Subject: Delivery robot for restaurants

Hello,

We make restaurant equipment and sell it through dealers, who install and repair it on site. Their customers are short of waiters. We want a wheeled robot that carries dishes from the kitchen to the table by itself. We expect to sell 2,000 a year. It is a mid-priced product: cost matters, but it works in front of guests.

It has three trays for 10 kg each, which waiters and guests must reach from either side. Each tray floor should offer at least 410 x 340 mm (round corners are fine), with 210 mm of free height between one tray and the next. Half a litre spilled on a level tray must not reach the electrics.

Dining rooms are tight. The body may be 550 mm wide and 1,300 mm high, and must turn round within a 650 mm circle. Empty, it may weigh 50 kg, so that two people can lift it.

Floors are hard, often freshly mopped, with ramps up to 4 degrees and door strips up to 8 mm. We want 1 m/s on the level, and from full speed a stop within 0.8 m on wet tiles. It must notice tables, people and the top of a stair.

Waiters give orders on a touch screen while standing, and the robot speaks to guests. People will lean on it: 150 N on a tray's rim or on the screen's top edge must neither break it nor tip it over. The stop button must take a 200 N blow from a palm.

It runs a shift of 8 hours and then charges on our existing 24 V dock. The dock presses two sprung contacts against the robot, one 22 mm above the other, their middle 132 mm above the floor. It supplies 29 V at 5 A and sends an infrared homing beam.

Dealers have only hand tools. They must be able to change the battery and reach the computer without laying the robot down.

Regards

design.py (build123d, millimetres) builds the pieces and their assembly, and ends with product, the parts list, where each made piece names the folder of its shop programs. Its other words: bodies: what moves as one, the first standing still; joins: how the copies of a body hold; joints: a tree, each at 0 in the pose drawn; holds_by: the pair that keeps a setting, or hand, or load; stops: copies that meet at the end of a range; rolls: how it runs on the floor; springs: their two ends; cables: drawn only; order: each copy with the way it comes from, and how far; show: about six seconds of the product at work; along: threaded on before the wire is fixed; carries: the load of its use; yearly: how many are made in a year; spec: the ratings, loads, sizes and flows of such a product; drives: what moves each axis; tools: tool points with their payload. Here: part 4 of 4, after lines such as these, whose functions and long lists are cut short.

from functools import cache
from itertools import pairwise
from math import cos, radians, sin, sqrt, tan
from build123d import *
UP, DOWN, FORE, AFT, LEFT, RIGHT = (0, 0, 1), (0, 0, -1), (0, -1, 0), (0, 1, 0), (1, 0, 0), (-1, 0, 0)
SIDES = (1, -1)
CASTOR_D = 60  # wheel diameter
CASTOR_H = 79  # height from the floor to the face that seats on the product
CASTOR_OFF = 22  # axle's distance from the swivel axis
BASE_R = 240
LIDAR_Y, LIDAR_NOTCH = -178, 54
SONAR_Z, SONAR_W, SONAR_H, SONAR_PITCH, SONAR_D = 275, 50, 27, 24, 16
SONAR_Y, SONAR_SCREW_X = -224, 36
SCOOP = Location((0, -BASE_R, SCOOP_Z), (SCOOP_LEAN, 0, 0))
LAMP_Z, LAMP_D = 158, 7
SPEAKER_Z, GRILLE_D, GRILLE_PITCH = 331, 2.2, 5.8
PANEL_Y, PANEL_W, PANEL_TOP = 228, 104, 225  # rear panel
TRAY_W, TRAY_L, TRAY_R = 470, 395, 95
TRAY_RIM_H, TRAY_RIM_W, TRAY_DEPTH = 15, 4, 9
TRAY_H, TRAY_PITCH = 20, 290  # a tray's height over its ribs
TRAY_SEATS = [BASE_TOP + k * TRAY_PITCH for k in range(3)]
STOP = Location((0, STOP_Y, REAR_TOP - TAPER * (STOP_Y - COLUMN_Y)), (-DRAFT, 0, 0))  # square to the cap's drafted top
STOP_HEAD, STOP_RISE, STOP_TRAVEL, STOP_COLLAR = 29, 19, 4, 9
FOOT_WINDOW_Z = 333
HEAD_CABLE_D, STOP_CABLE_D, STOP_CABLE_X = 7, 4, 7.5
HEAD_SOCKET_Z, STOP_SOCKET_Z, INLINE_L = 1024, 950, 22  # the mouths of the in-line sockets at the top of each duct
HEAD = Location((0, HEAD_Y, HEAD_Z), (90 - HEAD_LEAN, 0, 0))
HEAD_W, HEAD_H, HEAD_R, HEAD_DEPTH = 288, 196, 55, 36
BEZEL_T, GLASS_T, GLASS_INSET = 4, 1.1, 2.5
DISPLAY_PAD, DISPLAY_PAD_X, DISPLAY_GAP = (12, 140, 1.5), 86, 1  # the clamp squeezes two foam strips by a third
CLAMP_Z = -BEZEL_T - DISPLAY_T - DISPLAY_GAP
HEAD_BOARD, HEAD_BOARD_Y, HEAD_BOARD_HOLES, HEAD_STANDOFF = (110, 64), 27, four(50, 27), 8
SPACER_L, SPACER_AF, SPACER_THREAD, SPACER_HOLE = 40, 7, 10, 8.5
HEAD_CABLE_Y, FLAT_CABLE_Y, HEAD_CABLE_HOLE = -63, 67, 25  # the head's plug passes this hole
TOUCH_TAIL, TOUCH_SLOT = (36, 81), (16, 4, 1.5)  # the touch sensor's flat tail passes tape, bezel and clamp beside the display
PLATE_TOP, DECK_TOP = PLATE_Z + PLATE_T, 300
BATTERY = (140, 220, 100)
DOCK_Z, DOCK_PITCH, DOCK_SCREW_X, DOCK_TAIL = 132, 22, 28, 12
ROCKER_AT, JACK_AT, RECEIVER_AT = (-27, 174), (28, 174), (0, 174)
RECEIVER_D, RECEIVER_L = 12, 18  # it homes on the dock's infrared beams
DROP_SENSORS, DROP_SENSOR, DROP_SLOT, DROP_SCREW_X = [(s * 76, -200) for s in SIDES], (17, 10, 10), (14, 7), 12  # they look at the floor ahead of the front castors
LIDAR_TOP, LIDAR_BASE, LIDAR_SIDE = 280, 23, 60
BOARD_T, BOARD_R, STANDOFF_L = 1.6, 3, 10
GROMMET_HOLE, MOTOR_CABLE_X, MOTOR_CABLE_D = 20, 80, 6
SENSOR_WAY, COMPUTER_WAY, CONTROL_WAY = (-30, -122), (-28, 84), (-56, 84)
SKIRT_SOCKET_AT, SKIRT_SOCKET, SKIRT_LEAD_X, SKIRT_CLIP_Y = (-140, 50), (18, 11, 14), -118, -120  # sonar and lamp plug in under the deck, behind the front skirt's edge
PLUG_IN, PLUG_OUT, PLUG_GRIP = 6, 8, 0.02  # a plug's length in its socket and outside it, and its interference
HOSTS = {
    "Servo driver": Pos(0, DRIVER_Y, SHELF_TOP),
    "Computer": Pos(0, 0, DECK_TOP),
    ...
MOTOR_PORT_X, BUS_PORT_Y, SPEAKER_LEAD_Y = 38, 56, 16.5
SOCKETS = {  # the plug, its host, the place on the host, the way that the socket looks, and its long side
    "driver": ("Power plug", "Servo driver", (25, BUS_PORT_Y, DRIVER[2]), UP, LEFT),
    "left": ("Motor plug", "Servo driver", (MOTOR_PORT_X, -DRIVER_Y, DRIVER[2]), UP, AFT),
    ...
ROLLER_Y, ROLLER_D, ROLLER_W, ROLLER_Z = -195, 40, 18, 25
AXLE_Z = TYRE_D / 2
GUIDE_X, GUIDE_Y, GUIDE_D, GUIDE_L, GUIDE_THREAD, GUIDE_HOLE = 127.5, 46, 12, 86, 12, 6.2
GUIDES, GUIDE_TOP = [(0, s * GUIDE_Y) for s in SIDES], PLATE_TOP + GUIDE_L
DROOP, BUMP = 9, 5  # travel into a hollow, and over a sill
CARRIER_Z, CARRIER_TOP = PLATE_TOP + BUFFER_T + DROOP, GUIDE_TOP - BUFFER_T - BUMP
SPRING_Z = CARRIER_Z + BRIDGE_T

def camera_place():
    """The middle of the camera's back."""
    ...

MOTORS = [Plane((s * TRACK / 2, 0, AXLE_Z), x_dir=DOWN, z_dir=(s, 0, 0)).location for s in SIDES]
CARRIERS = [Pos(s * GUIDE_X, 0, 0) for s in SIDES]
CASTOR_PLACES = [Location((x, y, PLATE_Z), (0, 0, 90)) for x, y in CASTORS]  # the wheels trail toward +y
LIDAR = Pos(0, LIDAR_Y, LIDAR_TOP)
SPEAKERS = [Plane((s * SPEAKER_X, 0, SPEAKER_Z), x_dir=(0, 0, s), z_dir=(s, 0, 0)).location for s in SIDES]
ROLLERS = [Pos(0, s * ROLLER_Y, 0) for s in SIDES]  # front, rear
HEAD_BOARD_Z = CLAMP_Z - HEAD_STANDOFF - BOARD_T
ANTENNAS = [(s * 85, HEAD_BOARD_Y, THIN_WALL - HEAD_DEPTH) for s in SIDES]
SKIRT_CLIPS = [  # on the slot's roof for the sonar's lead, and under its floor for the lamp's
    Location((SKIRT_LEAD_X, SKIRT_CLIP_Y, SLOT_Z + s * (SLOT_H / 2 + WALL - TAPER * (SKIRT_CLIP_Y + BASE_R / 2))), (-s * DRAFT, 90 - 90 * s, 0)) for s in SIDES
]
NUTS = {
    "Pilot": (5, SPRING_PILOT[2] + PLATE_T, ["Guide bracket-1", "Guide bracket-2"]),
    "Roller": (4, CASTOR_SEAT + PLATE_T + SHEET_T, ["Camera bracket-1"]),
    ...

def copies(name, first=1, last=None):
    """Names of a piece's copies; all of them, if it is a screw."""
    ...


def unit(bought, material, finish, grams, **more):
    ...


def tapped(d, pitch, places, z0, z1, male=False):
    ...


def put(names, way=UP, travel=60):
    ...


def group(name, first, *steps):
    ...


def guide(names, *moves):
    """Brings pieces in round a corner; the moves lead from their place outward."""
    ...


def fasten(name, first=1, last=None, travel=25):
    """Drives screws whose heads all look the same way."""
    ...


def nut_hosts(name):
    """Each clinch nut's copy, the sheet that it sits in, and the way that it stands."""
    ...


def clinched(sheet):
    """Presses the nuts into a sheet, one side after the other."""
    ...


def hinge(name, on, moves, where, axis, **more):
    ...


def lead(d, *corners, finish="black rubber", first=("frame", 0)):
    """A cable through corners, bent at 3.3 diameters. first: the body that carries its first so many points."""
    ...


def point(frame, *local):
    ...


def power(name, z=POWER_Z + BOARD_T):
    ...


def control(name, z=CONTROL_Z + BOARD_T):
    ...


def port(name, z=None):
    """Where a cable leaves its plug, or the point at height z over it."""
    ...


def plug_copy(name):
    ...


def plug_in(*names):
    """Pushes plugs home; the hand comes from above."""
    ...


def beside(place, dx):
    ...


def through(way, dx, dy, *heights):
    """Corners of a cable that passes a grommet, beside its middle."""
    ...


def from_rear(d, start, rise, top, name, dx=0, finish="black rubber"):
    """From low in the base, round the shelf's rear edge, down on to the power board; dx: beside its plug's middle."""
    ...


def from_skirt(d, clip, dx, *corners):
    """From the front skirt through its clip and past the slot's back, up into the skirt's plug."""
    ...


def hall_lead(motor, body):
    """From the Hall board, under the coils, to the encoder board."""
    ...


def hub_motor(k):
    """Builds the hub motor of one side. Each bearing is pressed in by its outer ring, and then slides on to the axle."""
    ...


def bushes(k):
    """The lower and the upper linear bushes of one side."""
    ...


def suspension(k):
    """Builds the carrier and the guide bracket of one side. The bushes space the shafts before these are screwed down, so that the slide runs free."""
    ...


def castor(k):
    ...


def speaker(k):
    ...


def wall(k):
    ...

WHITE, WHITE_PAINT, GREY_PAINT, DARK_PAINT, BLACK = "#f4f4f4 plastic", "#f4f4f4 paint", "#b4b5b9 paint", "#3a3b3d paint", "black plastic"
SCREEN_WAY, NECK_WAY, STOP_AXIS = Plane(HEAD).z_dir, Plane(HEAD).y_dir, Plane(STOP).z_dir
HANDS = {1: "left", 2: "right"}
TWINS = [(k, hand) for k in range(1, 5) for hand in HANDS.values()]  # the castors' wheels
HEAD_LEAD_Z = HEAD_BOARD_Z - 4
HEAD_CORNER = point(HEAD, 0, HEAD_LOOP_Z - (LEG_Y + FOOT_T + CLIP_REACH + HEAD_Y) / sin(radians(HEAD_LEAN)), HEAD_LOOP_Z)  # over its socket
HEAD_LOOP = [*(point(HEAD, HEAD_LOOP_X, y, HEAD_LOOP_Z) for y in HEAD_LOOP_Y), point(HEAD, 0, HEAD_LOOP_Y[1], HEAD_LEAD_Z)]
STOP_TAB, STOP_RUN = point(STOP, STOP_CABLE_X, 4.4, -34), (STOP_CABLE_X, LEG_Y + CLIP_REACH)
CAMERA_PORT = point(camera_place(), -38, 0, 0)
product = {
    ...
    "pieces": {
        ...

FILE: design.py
        "Head spacer": unit("hexagon standoff M4 x 40, female-female, 7 across flats, brass", "brass", "brass", 12.8, threads=tapped(4, 0.7, [(0, 0)], 0, SPACER_THREAD) + tapped(4, 0.7, [(0, 0)], SPACER_L, SPACER_L - SPACER_THREAD)),
        "Head cable clip": unit("self-adhesive stand-off clip for a 7 mm cable", "pa6", WHITE, 1),
        "Skirt clip": unit("self-adhesive stand-off clip for a 3 mm cable", "pa6", WHITE, 1),
        "Head socket": unit("keyed in-line socket on a self-adhesive foot, 10 poles, 3 A", "pa6", BLACK, 7),
        "Stop socket": unit("keyed in-line socket on a self-adhesive foot, 4 poles, 3 A", "pa6", "yellow plastic", 5),
        "Skirt socket": unit("keyed snap-in panel socket, 6 poles, 2 A", "pa6", WHITE, 3),
        "Power plug": unit("keyed cable connector, 2 poles, 30 A", "pa6", "yellow plastic", 4),
        "Motor plug": unit("keyed cable connector, 3 poles of 15 A and 9 signal poles", "pa6", BLACK, 6),
        "Head plug": unit("keyed cable connector, 10 poles, 3 A", "pa6", BLACK, 4),
        "Signal plug": unit("keyed cable connector, 4 poles, 2 A", "pa6", WHITE, 1.5),
        "Logic plug": unit("keyed cable connector, 2 poles, 8 A", "pa6", BLACK, 2.5),
        "Serial plug": unit("keyed cable connector, 3 poles, 1 A", "pa6", WHITE, 1.2),
        "Speaker plug": unit("keyed cable connector, 2 poles, 2 A", "pa6", WHITE, 0.8),
        "Stop plug": unit("keyed cable connector, 4 poles, 3 A", "pa6", "yellow plastic", 2),
        "Skirt plug": unit("keyed cable connector, 6 poles, 2 A", "pa6", WHITE, 2),
        "Antenna": unit("self-adhesive film antenna 50 x 12, Wi-Fi and 4G", "polyimide", BLACK, 1),
    },
    "bodies": {
        "frame": ["Bottom plate-1"],
        **{
            f"{hand} carrier": [
                *(f"{n}-{k}" for n in ("Wheel carrier", "Axle cap", "Axle", "Stator", "Windings", "Hall board", "Encoder board", "Cable seal", "Wave washer", "Cup bearing inner", "Cover bearing inner")),
                *bushes(k)[0], *bushes(k)[1], *copies("Axle screw", 4 * k - 3, 4 * k),
            ]
            for k, hand in HANDS.items()
        },
        **{f"{hand} wheel": [*(f"{n}-{k}" for n in ("Hub cup", "Hub cover", "Magnet ring", "Encoder ring", "Cup bearing outer", "Cover bearing outer", "Shaft seal", "Tyre")), *copies("Hub screw", 6 * k - 5, 6 * k)] for k, hand in HANDS.items()},
        **{f"castor {k}": [f"Castor hood-{k}"] for k in range(1, 5)},
        **{f"castor {k} {hand}": [f"Castor {hand} wheel-{k}"] for k, hand in TWINS},
        "front roller": ["Roller-1"],
        "rear roller": ["Roller-2"],
        "lidar": ["Lidar rotor-1"],
        "stop button": ["Stop button-1"],
    },
    "joins": [
        *[[f"Clinch nut-{k + 1}", f"Side wall-{k // 10 + 1}", "press"] for k in range(20)],
        *[[nut_copy, sheet, "press"] for name in NUTS for nut_copy, sheet, _ in nut_hosts(name)],
        *[[name, "Shelf-1", "press"] for name in copies("Standoff", 1, 6)],
        *[[name, "Deck-1", "press"] for name in copies("Standoff", 7, 10)],
        *[[name, "Display clamp-1", "press"] for name in copies("Head standoff", 1, 4)],
        *[[name, "Rear cap-1", "press"] for name in copies("Cap insert", 1, 2) + copies("Hatch insert", 1, 5)],  # knurled, and melted in
        *[[name, "Band-1", "press"] for name in copies("Lid insert", 1, 8) + copies("Ball catch", 1, 4)],
        *[[f"Ball stud-{k}", f"Ball catch-{k}", "snap"] for k in range(1, 5)],
        *[[name, "Battery cradle-1", "press"] for name in copies("Strap stud", 1, 4)],
        *[[name, f"Wheel carrier-{k}", "glue"] for k in HANDS for pair in bushes(k) for name in pair],
        *[[f"{a}-{k}", f"{b}-{k}", "press"] for k in HANDS for a, b in (("Cable seal", "Axle"), ("Cup bearing outer", "Hub cup"), ("Cover bearing outer", "Hub cover"), ("Shaft seal", "Hub cover"))],
        *[[f"{a}-{k}", f"{b}-{k}", "glue"] for k in HANDS for a, b in (("Stator", "Axle"), ("Magnet ring", "Hub cup"), ("Tyre", "Hub cup"), ("Encoder ring", "Hub cover"))],  # each hub cover is bedded in liquid gasket too
        *[[name, "Front skirt-1", "glue"] for name in ("Camera insert-1", "Sonar bezel-1", "Lamp-1", *copies("Skirt clip", 1, 2))],
        *[[name, "Band-1", "glue"] for name in ("Lid gasket-1", *copies("Column seal", 1, 2))],  # self-adhesive
        *[[name, "Head shell-1", "glue"] for name in copies("Antenna", 1, 2)],
        *[[name, "Display clamp-1", "glue"] for name in copies("Display pad", 1, 2)],
        *[[f"Buffer-{k + 4 * n}", f"Guide shaft-{k}", "press"] for k in range(1, 5) for n in (0, 1)],
        *[[name, "Dock block-1", "press"] for name in copies("Dock contact", 1, 2)],  # sold moulded into their block
        *[[name, "Glass tape-1", "glue"] for name in ("Touch glass-1", "Head bezel-1")],
        *[[plug_copy(name), f"{host}-1", "press"] for name, (_, host, *_) in SOCKETS.items()],  # their contacts' springs and a latch hold them
        ["Battery pad-1", "Battery strap-1", "glue"],
        *[[name, "Head bracket-1", "glue"] for name in ("Head cable clip-1", "Head socket-1")],
        ["Stop socket-1", "Rear column-1", "glue"],
        ["Skirt socket-1", "Deck-1", "snap"],
        ["Main switch-1", "Battery cradle-1", "snap"],
    ],
    "joints": [
        *[  # the floor holds each carrier against its spring
            {"name": f"{hand} suspension", "type": "slide", "on": "frame", "moves": f"{hand} carrier", "at": list(point(CARRIERS[k - 1], 0, GUIDE_Y, CARRIER_Z)), "axis": list(UP), "range": [-DROOP, BUMP], "holds_by": "load"}
            for k, hand in HANDS.items()
        ],
        *[hinge(f"{hand} drive", f"{hand} carrier", f"{hand} wheel", MOTORS[k - 1].position, LEFT) for k, hand in HANDS.items()],
        *[hinge(f"swivel {k + 1}", "frame", f"castor {k + 1}", place.position, UP) for k, place in enumerate(CASTOR_PLACES)],
        *[hinge(f"roll {k} {hand}", f"castor {k}", f"castor {k} {hand}", point(CASTOR_PLACES[k - 1], CASTOR_OFF, 0, CASTOR_D / 2 - CASTOR_H), LEFT) for k, hand in TWINS],
        *[hinge(f"{end} roller spin", "frame", f"{end} roller", point(place, 0, 0, ROLLER_Z), LEFT) for end, place in zip(("front", "rear"), ROLLERS)],
        hinge("scan", "frame", "lidar", LIDAR.position, UP),
        {"name": "stop", "type": "slide", "on": "frame", "moves": "stop button", "at": list(STOP.position), "axis": list(-STOP_AXIS), "range": [0, STOP_TRAVEL], "holds_by": ["Stop body-1", "Stop button-1"]},
    ],
    "stops": [{"joint": f"{hand} suspension", "at": end, "between": [f"Wheel carrier-{k}", f"Buffer-{2 * k + n}"]} for k, hand in HANDS.items() for end, n in ((-DROOP, 0), (BUMP, 4))],
    "springs": [{"copy": f"Spring-{k}", "from": [f"{hand} carrier", list(point(CARRIERS[k - 1], 0, 0, SPRING_Z))], "to": ["frame", list(point(CARRIERS[k - 1], 0, 0, GUIDE_TOP))]} for k, hand in HANDS.items()],
    "drives": [
        *[{"joint": f"{hand} drive", "by": [f"Stator-{k}", f"Magnet ring-{k}"], "rated": 5, "peak": 12, "speed": 810, "brake": False} for k, hand in HANDS.items()],
        {"joint": "scan", "by": ["Lidar base-1", "Lidar rotor-1"], "rated": 0.02, "peak": 0.04, "speed": 3600, "brake": False},
    ],
    "rolls": {"along": FORE, "wheels": [*[[f"{hand} drive", f"Tyre-{k}"] for k, hand in HANDS.items()], *[[f"roll {k} {hand}", f"Castor {hand} wheel-{k}"] for k, hand in TWINS]]},
    "tools": [{"on": f"Tray-{k + 1}", "at": [0, 0, z + TRAY_H - TRAY_DEPTH], "payload_kg": 10} for k, z in enumerate(TRAY_SEATS)],
    "carries": [{"on": [name], "newtons": 100} for name in copies("Tray", 1, 3)],
    # Rails, all from the 24 V 15 Ah pack through the power board:
    #   24 V drives, 15 A and 24 A peak: 30 A fuse, then the drive relay, to the servo driver, which feeds each hub motor (150 W, 12 A peak) and reads its Hall sensors and encoder through one cable.
    #   12 V, 2.2 A and 2.7 A peak: 5 A fuse, main switch and converter, to the relays' coils, the computer, and through the computer to the head board, which feeds the display and reads the touch glass by its flat tail.
    #   5 V, 0.5 A: second converter, to the controller board, which feeds and reads the sonar, the lamp, both drop sensors and the dock receiver, and commands the driver over CAN.
    #   The computer feeds and reads the lidar and the depth camera over USB (5 V, 0.5 A each), and drives both speakers.
    #   Charging, 29 V 5 A: dock contacts and charge socket, each through a blocking diode, then a 7.5 A fuse. The controller reads the dock's voltage; the charger and the pack's protection board, which has the thermistor, end the charge.
    # Stopping:
    #   One NC contact of the stop button tells the controller to brake. The other feeds a timer, which takes the supply from all relay coils 1.2 s after it opens, whatever the controller does.
    #   Without coil current (stop button, main switch, flat pack) two relays short each motor's phases through a tail from its plug. There is no friction brake: on a 5 degree ramp it then creeps at 0.15 m/s.
    #   The controller closes the drive relay only after the stop is confirmed on the screen and the driver is precharged, and never if the driver's side has stayed live, which tells a welded contact.
    "cables": [
        from_rear(7, (44, BATTERY[1] / 2, 150), 216, 275, "battery", finish="red rubber"),
        from_rear(4, (ROCKER_AT[0], PANEL_Y - 17, ROCKER_AT[1]), 194, 262, "panel", 8),
        from_rear(4, (JACK_AT[0], PANEL_Y - 13, JACK_AT[1]), 201, 250, "panel", 0, "red rubber"),
        from_rear(3, (RECEIVER_AT[0], PANEL_Y - RECEIVER_L, RECEIVER_AT[1]), 199, 238, "receiver", finish="grey rubber"),
        *[
            lead(3, (0, PANEL_Y - DOCK_TAIL, z), (0, rise, z), (14, rise, DOCK_Z + 30), (14, rise, top), beside(power("panel", top), dx), beside(power("panel"), dx), finish=finish)
            for z, rise, top, dx, finish in ((DOCK_Z + DOCK_PITCH / 2, 204, 256, -10, "red rubber"), (DOCK_Z - DOCK_PITCH / 2, 199, 244, -6, "black rubber"))
        ],
        lead(7, power("driver"), power("driver", 275), port("driver", 275), port("driver"), finish="red rubber"),
        *[
            lead(MOTOR_CABLE_D, point(motor, 12, 0, -BOARD_T), point(motor, 0, 0, -12.5), (s * MOTOR_CABLE_X, 0, AXLE_Z), (s * MOTOR_CABLE_X, 0, 268), port(hand, 268), port(hand), first=(f"{hand} carrier", 4))
            for motor, s, hand in zip(MOTORS, SIDES, HANDS.values())
        ],
        *[hall_lead(motor, f"{hand} carrier") for motor, hand in zip(MOTORS, HANDS.values())],
        *[lead(4, *through(port(hand), 0, 7, port(hand)[2], 258), power(f"{hand} brake", 258), power(f"{hand} brake")) for hand in HANDS.values()],
        lead(5, power("computer"), power("computer", port("computer")[2]), port("computer"), finish="yellow rubber"),
        lead(5, power("controller"), *through(CONTROL_WAY, 4, 0, 339), control("power", 339), control("power")),
        lead(3, port("bus"), port("bus", 262), *through(CONTROL_WAY, -3, -2, 262, 330), control("driver", 330), control("driver"), finish="blue rubber"),
        lead(3, control("computer"), control("computer", port("controller")[2]), port("controller"), finish="blue rubber"),
        lead(4, (-24, LIDAR_Y + LIDAR_SIDE / 2, 271), *through(SENSOR_WAY, 3, -3, 271, port("lidar")[2]), port("lidar")),
        lead(4, CAMERA_PORT, point(camera_place(), -38, 0, -16), *through(SENSOR_WAY, 3, 3, point(camera_place(), 0, 0, -16).Z, port("camera")[2]), port("camera"), finish="blue rubber"),
        from_skirt(3, SKIRT_CLIPS[0], 3, (-42, SONAR_Y + BOARD_T / 2, SONAR_Z), (-60, -223, SONAR_Z), (-108, -204, 264)),
        from_skirt(3, SKIRT_CLIPS[1], -3, (-5, 7.5 - BASE_R, LAMP_Z), (-22, -229, LAMP_Z), (-54, -224, LAMP_Z), (-108, -204, 196)),
        lead(3, *through(SKIRT_SOCKET_AT, 0, 0, DECK_TOP + 2, 320), control("skirt", 320), control("skirt"), finish="grey rubber"),
        *[
            lead(2, (x, y, PLATE_TOP + DROP_SENSOR[2]), (x, y, 112), *through(SENSOR_WAY, -3.5, s * 2.5, 112, 324 + s * 2), beside(control("floor", 324 + s * 2), s * 3), beside(control("floor"), s * 3), finish="grey rubber")
            for s, (x, y) in zip(SIDES, DROP_SENSORS)
        ],
        *[lead(1.6, port(f"{hand} speaker", SPEAKER_Z + dz), point(SPEAKERS[k - 1], SIDES[k - 1] * dz, -SPEAKER_LEAD_Y, -9.5), finish=finish) for k, hand in HANDS.items() for dz, finish in ((3, "red rubber"), (-3, "black rubber"))],
        lead(HEAD_CABLE_D, port("head"), (0, HEAD_CORNER.Y, port("head")[2]), point(HOSTS["Head socket"], 0, 0, -INLINE_L)),
        lead(HEAD_CABLE_D, port("neck"), HEAD_CORNER, *HEAD_LOOP, point(HEAD, 0, HEAD_BOARD_Y + 1 - HEAD_BOARD[1] / 2, HEAD_LEAD_Z)),
        lead(STOP_CABLE_D, STOP_TAB, STOP_TAB - (0, 0, 6), port("stop", STOP_SOCKET_Z + PLUG_OUT + 6), port("stop"), finish="yellow rubber"),
        lead(STOP_CABLE_D, *through(STOP_RUN, 0, 0, STOP_SOCKET_Z - INLINE_L, FOOT_WINDOW_Z), (STOP_CABLE_X, 140, FOOT_WINDOW_Z), (control("stop")[0], 120, 322), control("stop", 322), control("stop"), finish="yellow rubber"),
        lead(0.3, point(HEAD, *TOUCH_TAIL, -GLASS_T), point(HEAD, *TOUCH_TAIL, HEAD_LEAD_Z), point(HEAD, TOUCH_TAIL[0], HEAD_BOARD_Y + HEAD_BOARD[1] / 2, HEAD_LEAD_Z), finish="orange plastic"),
        lead(0.5, point(HEAD, 0, HEAD_BOARD_Y + HEAD_BOARD[1] / 2, HEAD_LEAD_Z), point(HEAD, 0, FLAT_CABLE_Y, HEAD_LEAD_Z), point(HEAD, 0, FLAT_CABLE_Y, CLAMP_Z + DISPLAY_GAP), finish="white plastic"),
        *[lead(1.2, point(HEAD, s * 45, y, HEAD_BOARD_Z - 3), point(HEAD, s * 45, y, z + 5), point(HEAD, x, y, z + 5), point(HEAD, x, y, z + 0.4)) for s, (x, y, z) in zip(SIDES, ANTENNAS)],
    ],
    "order": [
        *[clinched(sheet) for sheet in dict.fromkeys(sheet for *_, sheets in NUTS.values() for sheet in sheets)],
        {"put": ["@Bottom plate-1 with nuts"]},
        group("camera", "@Camera bracket-1 with nuts", put("Depth camera-1", Plane(SCOOP).z_dir), fasten("Camera screw")),
        put("@camera"),
        put(["Roller fork-1", "Roller-1"], DOWN),
        fasten("Roller screw"),
        put(copies("Drop sensor", 1, 2)),
        fasten("Drop sensor screw"),
        put("Drawer pin-1"),
        *[step for k in HANDS for step in (wall(k), put(f"@wall {k}", UP, 120))],
        fasten("Wall screw"),
        *[put(castor(k), DOWN) for k in range(1, 5)],
        put(["Roller fork-2", "Roller-2"], DOWN),
        fasten("Castor screw", travel=240),
        guide(copies("Castor nut", 1, 16), (0, 0, -7), (0, -60, 0), (0, 0, -80)),
        put(copies("Castor nut", 17, 20), DOWN, 80),
        *[step for k in HANDS for step in (*suspension(k), put(f"@carrier {k}", UP, 120), fasten("Guide screw", 2 * k - 1, 2 * k))],
        put(copies("Spring", 1, 2), UP, 100),
        *[put(f"@guide bracket {k}") for k in HANDS],
        fasten("Guide screw", 5, 8),
        group("shelf", "@Shelf-1 with nuts", put(copies("Standoff", 1, 6), DOWN), put(copies("Shelf grommet", 1, 2)), put("Servo driver-1"), fasten("Driver screw"), put("Power board-1"), fasten("Power board screw")),
        put("@shelf", AFT, 330),
        fasten("Shelf screw", 1, 2),
        fasten("Shelf screw", 3, 4),
        *[step for k in HANDS for step in (*hub_motor(k), put(f"@motor {k}", DOWN, 160), put(f"Axle cap-{k}", DOWN))],
        fasten("Axle screw", travel=40),
        *plug_in("driver", "left", "right", "bus"),
        group("strap", "Battery strap-1", put("Battery pad-1", DOWN, 120)),
        group(
            "drawer", "Battery cradle-1", put(copies("Strap stud", 1, 4), DOWN, 20), put(["Dock block-1", *copies("Dock contact", 1, 2)], AFT), fasten("Dock screw"), put("Main switch-1", AFT),
            put("Charge socket-1", AFT), put("Socket nut-1", FORE), put("Dock receiver-1", AFT), put("Receiver nut-1", FORE), put("Battery-1", UP, 100), put("@strap", UP, 120), put(copies("Strap nut", 1, 4), UP, 120),
        ),
        put("@drawer", AFT, 420),
        fasten("Drawer screw"),
        *[step for k in HANDS for step in (group(f"post {k}", f"@Side post-{k} with nuts", put(f"Side strip-{k}", (SIDES[k - 1], 0, 0)), fasten("Strip screw", 2 * k - 1, 2 * k)), put(f"@post {k}", (SIDES[k - 1], 0, 0)))],
        fasten("Post screw", 1, 2),
        group("lidar", "Lidar bracket-1", put(["Lidar base-1", "Lidar rotor-1"], DOWN), fasten("Lidar screw")),
        group("deck", "@Deck-1 with nuts", put(copies("Standoff", 7, 10), DOWN), put(copies("Deck grommet", 1, 3)), put("Skirt socket-1"), put("@lidar", DOWN), fasten("Lidar bracket screw")),
        put("@deck", UP, 120),
        fasten("Deck screw"),
        fasten("Post screw", 3, 4),
        *[put(f"@Foot-{k} with nuts") for k in (1, 2)],
        fasten("Foot screw"),
        fasten("Foot deck screw"),
        put("Controller board-1"),
        fasten("Controller screw"),
        put("Computer-1"),
        fasten("Computer screw"),
        *[put(f"@Speaker bracket-{k} with nuts") for k in HANDS],
        fasten("Speaker bracket screw"),
        *[step for k in HANDS for step in (put(speaker(k), (SIDES[k - 1], 0, 0)), fasten("Speaker screw", 4 * k - 3, 4 * k))],
        *plug_in("computer", "camera", "lidar", "controller", "left speaker", "right speaker"),
        group("band", "Band-1", put(copies("Lid insert", 1, 8)), put(copies("Ball catch", 1, 4)), put("Lid gasket-1"), put(copies("Column seal", 1, 2))),
        put("@band", UP, 150),
        fasten("Band screw"),
        group("cap", "Rear cap-1", put(copies("Cap insert", 1, 2), FORE), put(copies("Hatch insert", 1, 5), FORE), put(["Stop body-1", "Stop button-1"], STOP_AXIS), guide("Stop nut-1", STOP_AXIS * -8, (0, -60, 0))),
        group("rear upright", "Rear column-1", put("Stop socket-1", UP, 80), *plug_in("stop"), put("@cap"), fasten("Cap screw"), guide("Stop contacts-1", STOP_AXIS * -2, (0, -60, 0))),
        put("@rear upright", UP, 100),
        fasten("Column screw", 1, 4),
        group("bracket", "@Head bracket-1 with nuts", put("Head cable clip-1", FORE), put("Head socket-1", FORE)),
        group("front upright", "Front column-1", put("@bracket", UP, 80), fasten("Bracket screw")),
        put("@front upright", UP, 100),
        fasten("Column screw", 5, 8),
        *plug_in("head"),
        put("Lid-1"),
        fasten("Lid screw"),
        put("Rear cover-1", FORE),
        fasten("Cover screw", 1, 4),
        put("Hatch-1", FORE),
        fasten("Hatch screw"),
        put("Front cover-1", AFT),
        fasten("Cover screw", 5, 8),
        put("Neck-1", NECK_WAY, 100),
        *plug_in("neck"),
        group(
            "board", "Display clamp-1", put(copies("Head standoff", 1, 4), SCREEN_WAY), put(copies("Head spacer", 1, 4), -SCREEN_WAY), fasten("Spacer screw"),
            put(copies("Display pad", 1, 2), SCREEN_WAY), put("Head board-1", -SCREEN_WAY), fasten("Head board screw"),
        ),
        group("shell", "Head shell-1", put(copies("Antenna", 1, 2), SCREEN_WAY)),
        group("head", "Head bezel-1", put("Glass tape-1", SCREEN_WAY), put("Touch glass-1", SCREEN_WAY), put("Display-1", -SCREEN_WAY), put("@board", -SCREEN_WAY), fasten("Clamp screw"), put("@shell", -SCREEN_WAY), fasten("Shell screw")),
        put("@head", SCREEN_WAY),
        fasten("Head screw", travel=150),
        group("tray 1", "Tray-1", put(copies("Ball stud", 1, 4), DOWN)),
        guide("@tray 1", (0, 0, 10), (480, 0, 0)),
        *[step for k in (2, 3) for step in (group(f"tray {k}", f"Tray-{k}", put(f"Tray support-{k - 1}", DOWN), fasten("Tray screw", 4 * k - 7, 4 * k - 4)), guide(f"@tray {k}", (0, 0, 8), (480, 0, 0)))],
        fasten("Support screw", 1, 8),
        fasten("Support screw", 9, 16),
        group("skirt", "Front skirt-1", put("Camera insert-1", FORE), put("Sonar bezel-1", AFT), put("Sonar-1", AFT), fasten("Sonar screw"), put("Lamp-1", AFT), put("Skirt clip-1", UP, 20), put("Skirt clip-2", DOWN, 20)),
        put("@skirt", FORE, 260),
        fasten("Front skirt screw", travel=160),
        guide(plug_copy("skirt"), (0, 0, -12), (-140, 0, 0)),
        put(copies("Service cover", 1, 2), FORE, 200),
        fasten("Service screw"),
        put("Rear skirt-1", AFT, 260),
        fasten("Rear skirt screw"),
    ],
    "show": [
        {"move": {"roll": 600, "scan": 1440}, "seconds": 2},
        {"move": {"left suspension": BUMP, "right suspension": BUMP, "scan": 1800}, "seconds": 0.5},
        {"move": {"left suspension": 0, "right suspension": 0, "scan": 2160}, "seconds": 0.5},
        {"light": True, "seconds": 0.5},
        {"move": {**{f"swivel {k}": 180 for k in range(1, 5)}, "scan": 2520}, "seconds": 0.7},
        {"move": {"roll": 0, "scan": 3960}, "seconds": 1.8},
        {"move": {"stop": STOP_TRAVEL}, "seconds": 0.4},
    ],
    "spec": {
        "size": [2 * BASE_R, None, 1180],
        "grams": 43000,
        "volts": 24,
        "watts": 40,  # the mean over a shift
        "run_hours": 8,
        "loads": [  # a hand that leans on a tray's rim or the head's top edge, and a palm on the stop button
            {"on": "Tray-3", "newtons": 150, "way": DOWN, "at": [TRAY_W / 2 - TRAY_RIM_W / 2, 0, TRAY_SEATS[2] + TRAY_H]},
            {"on": "Head bezel-1", "newtons": 150, "way": list(-SCREEN_WAY), "at": list(point(HEAD, 0, HEAD_H / 2 - 10, 0))},
            {"on": "Stop body-1", "newtons": 200, "way": DOWN, "at": list(STOP.position)},
        ],
    },
}
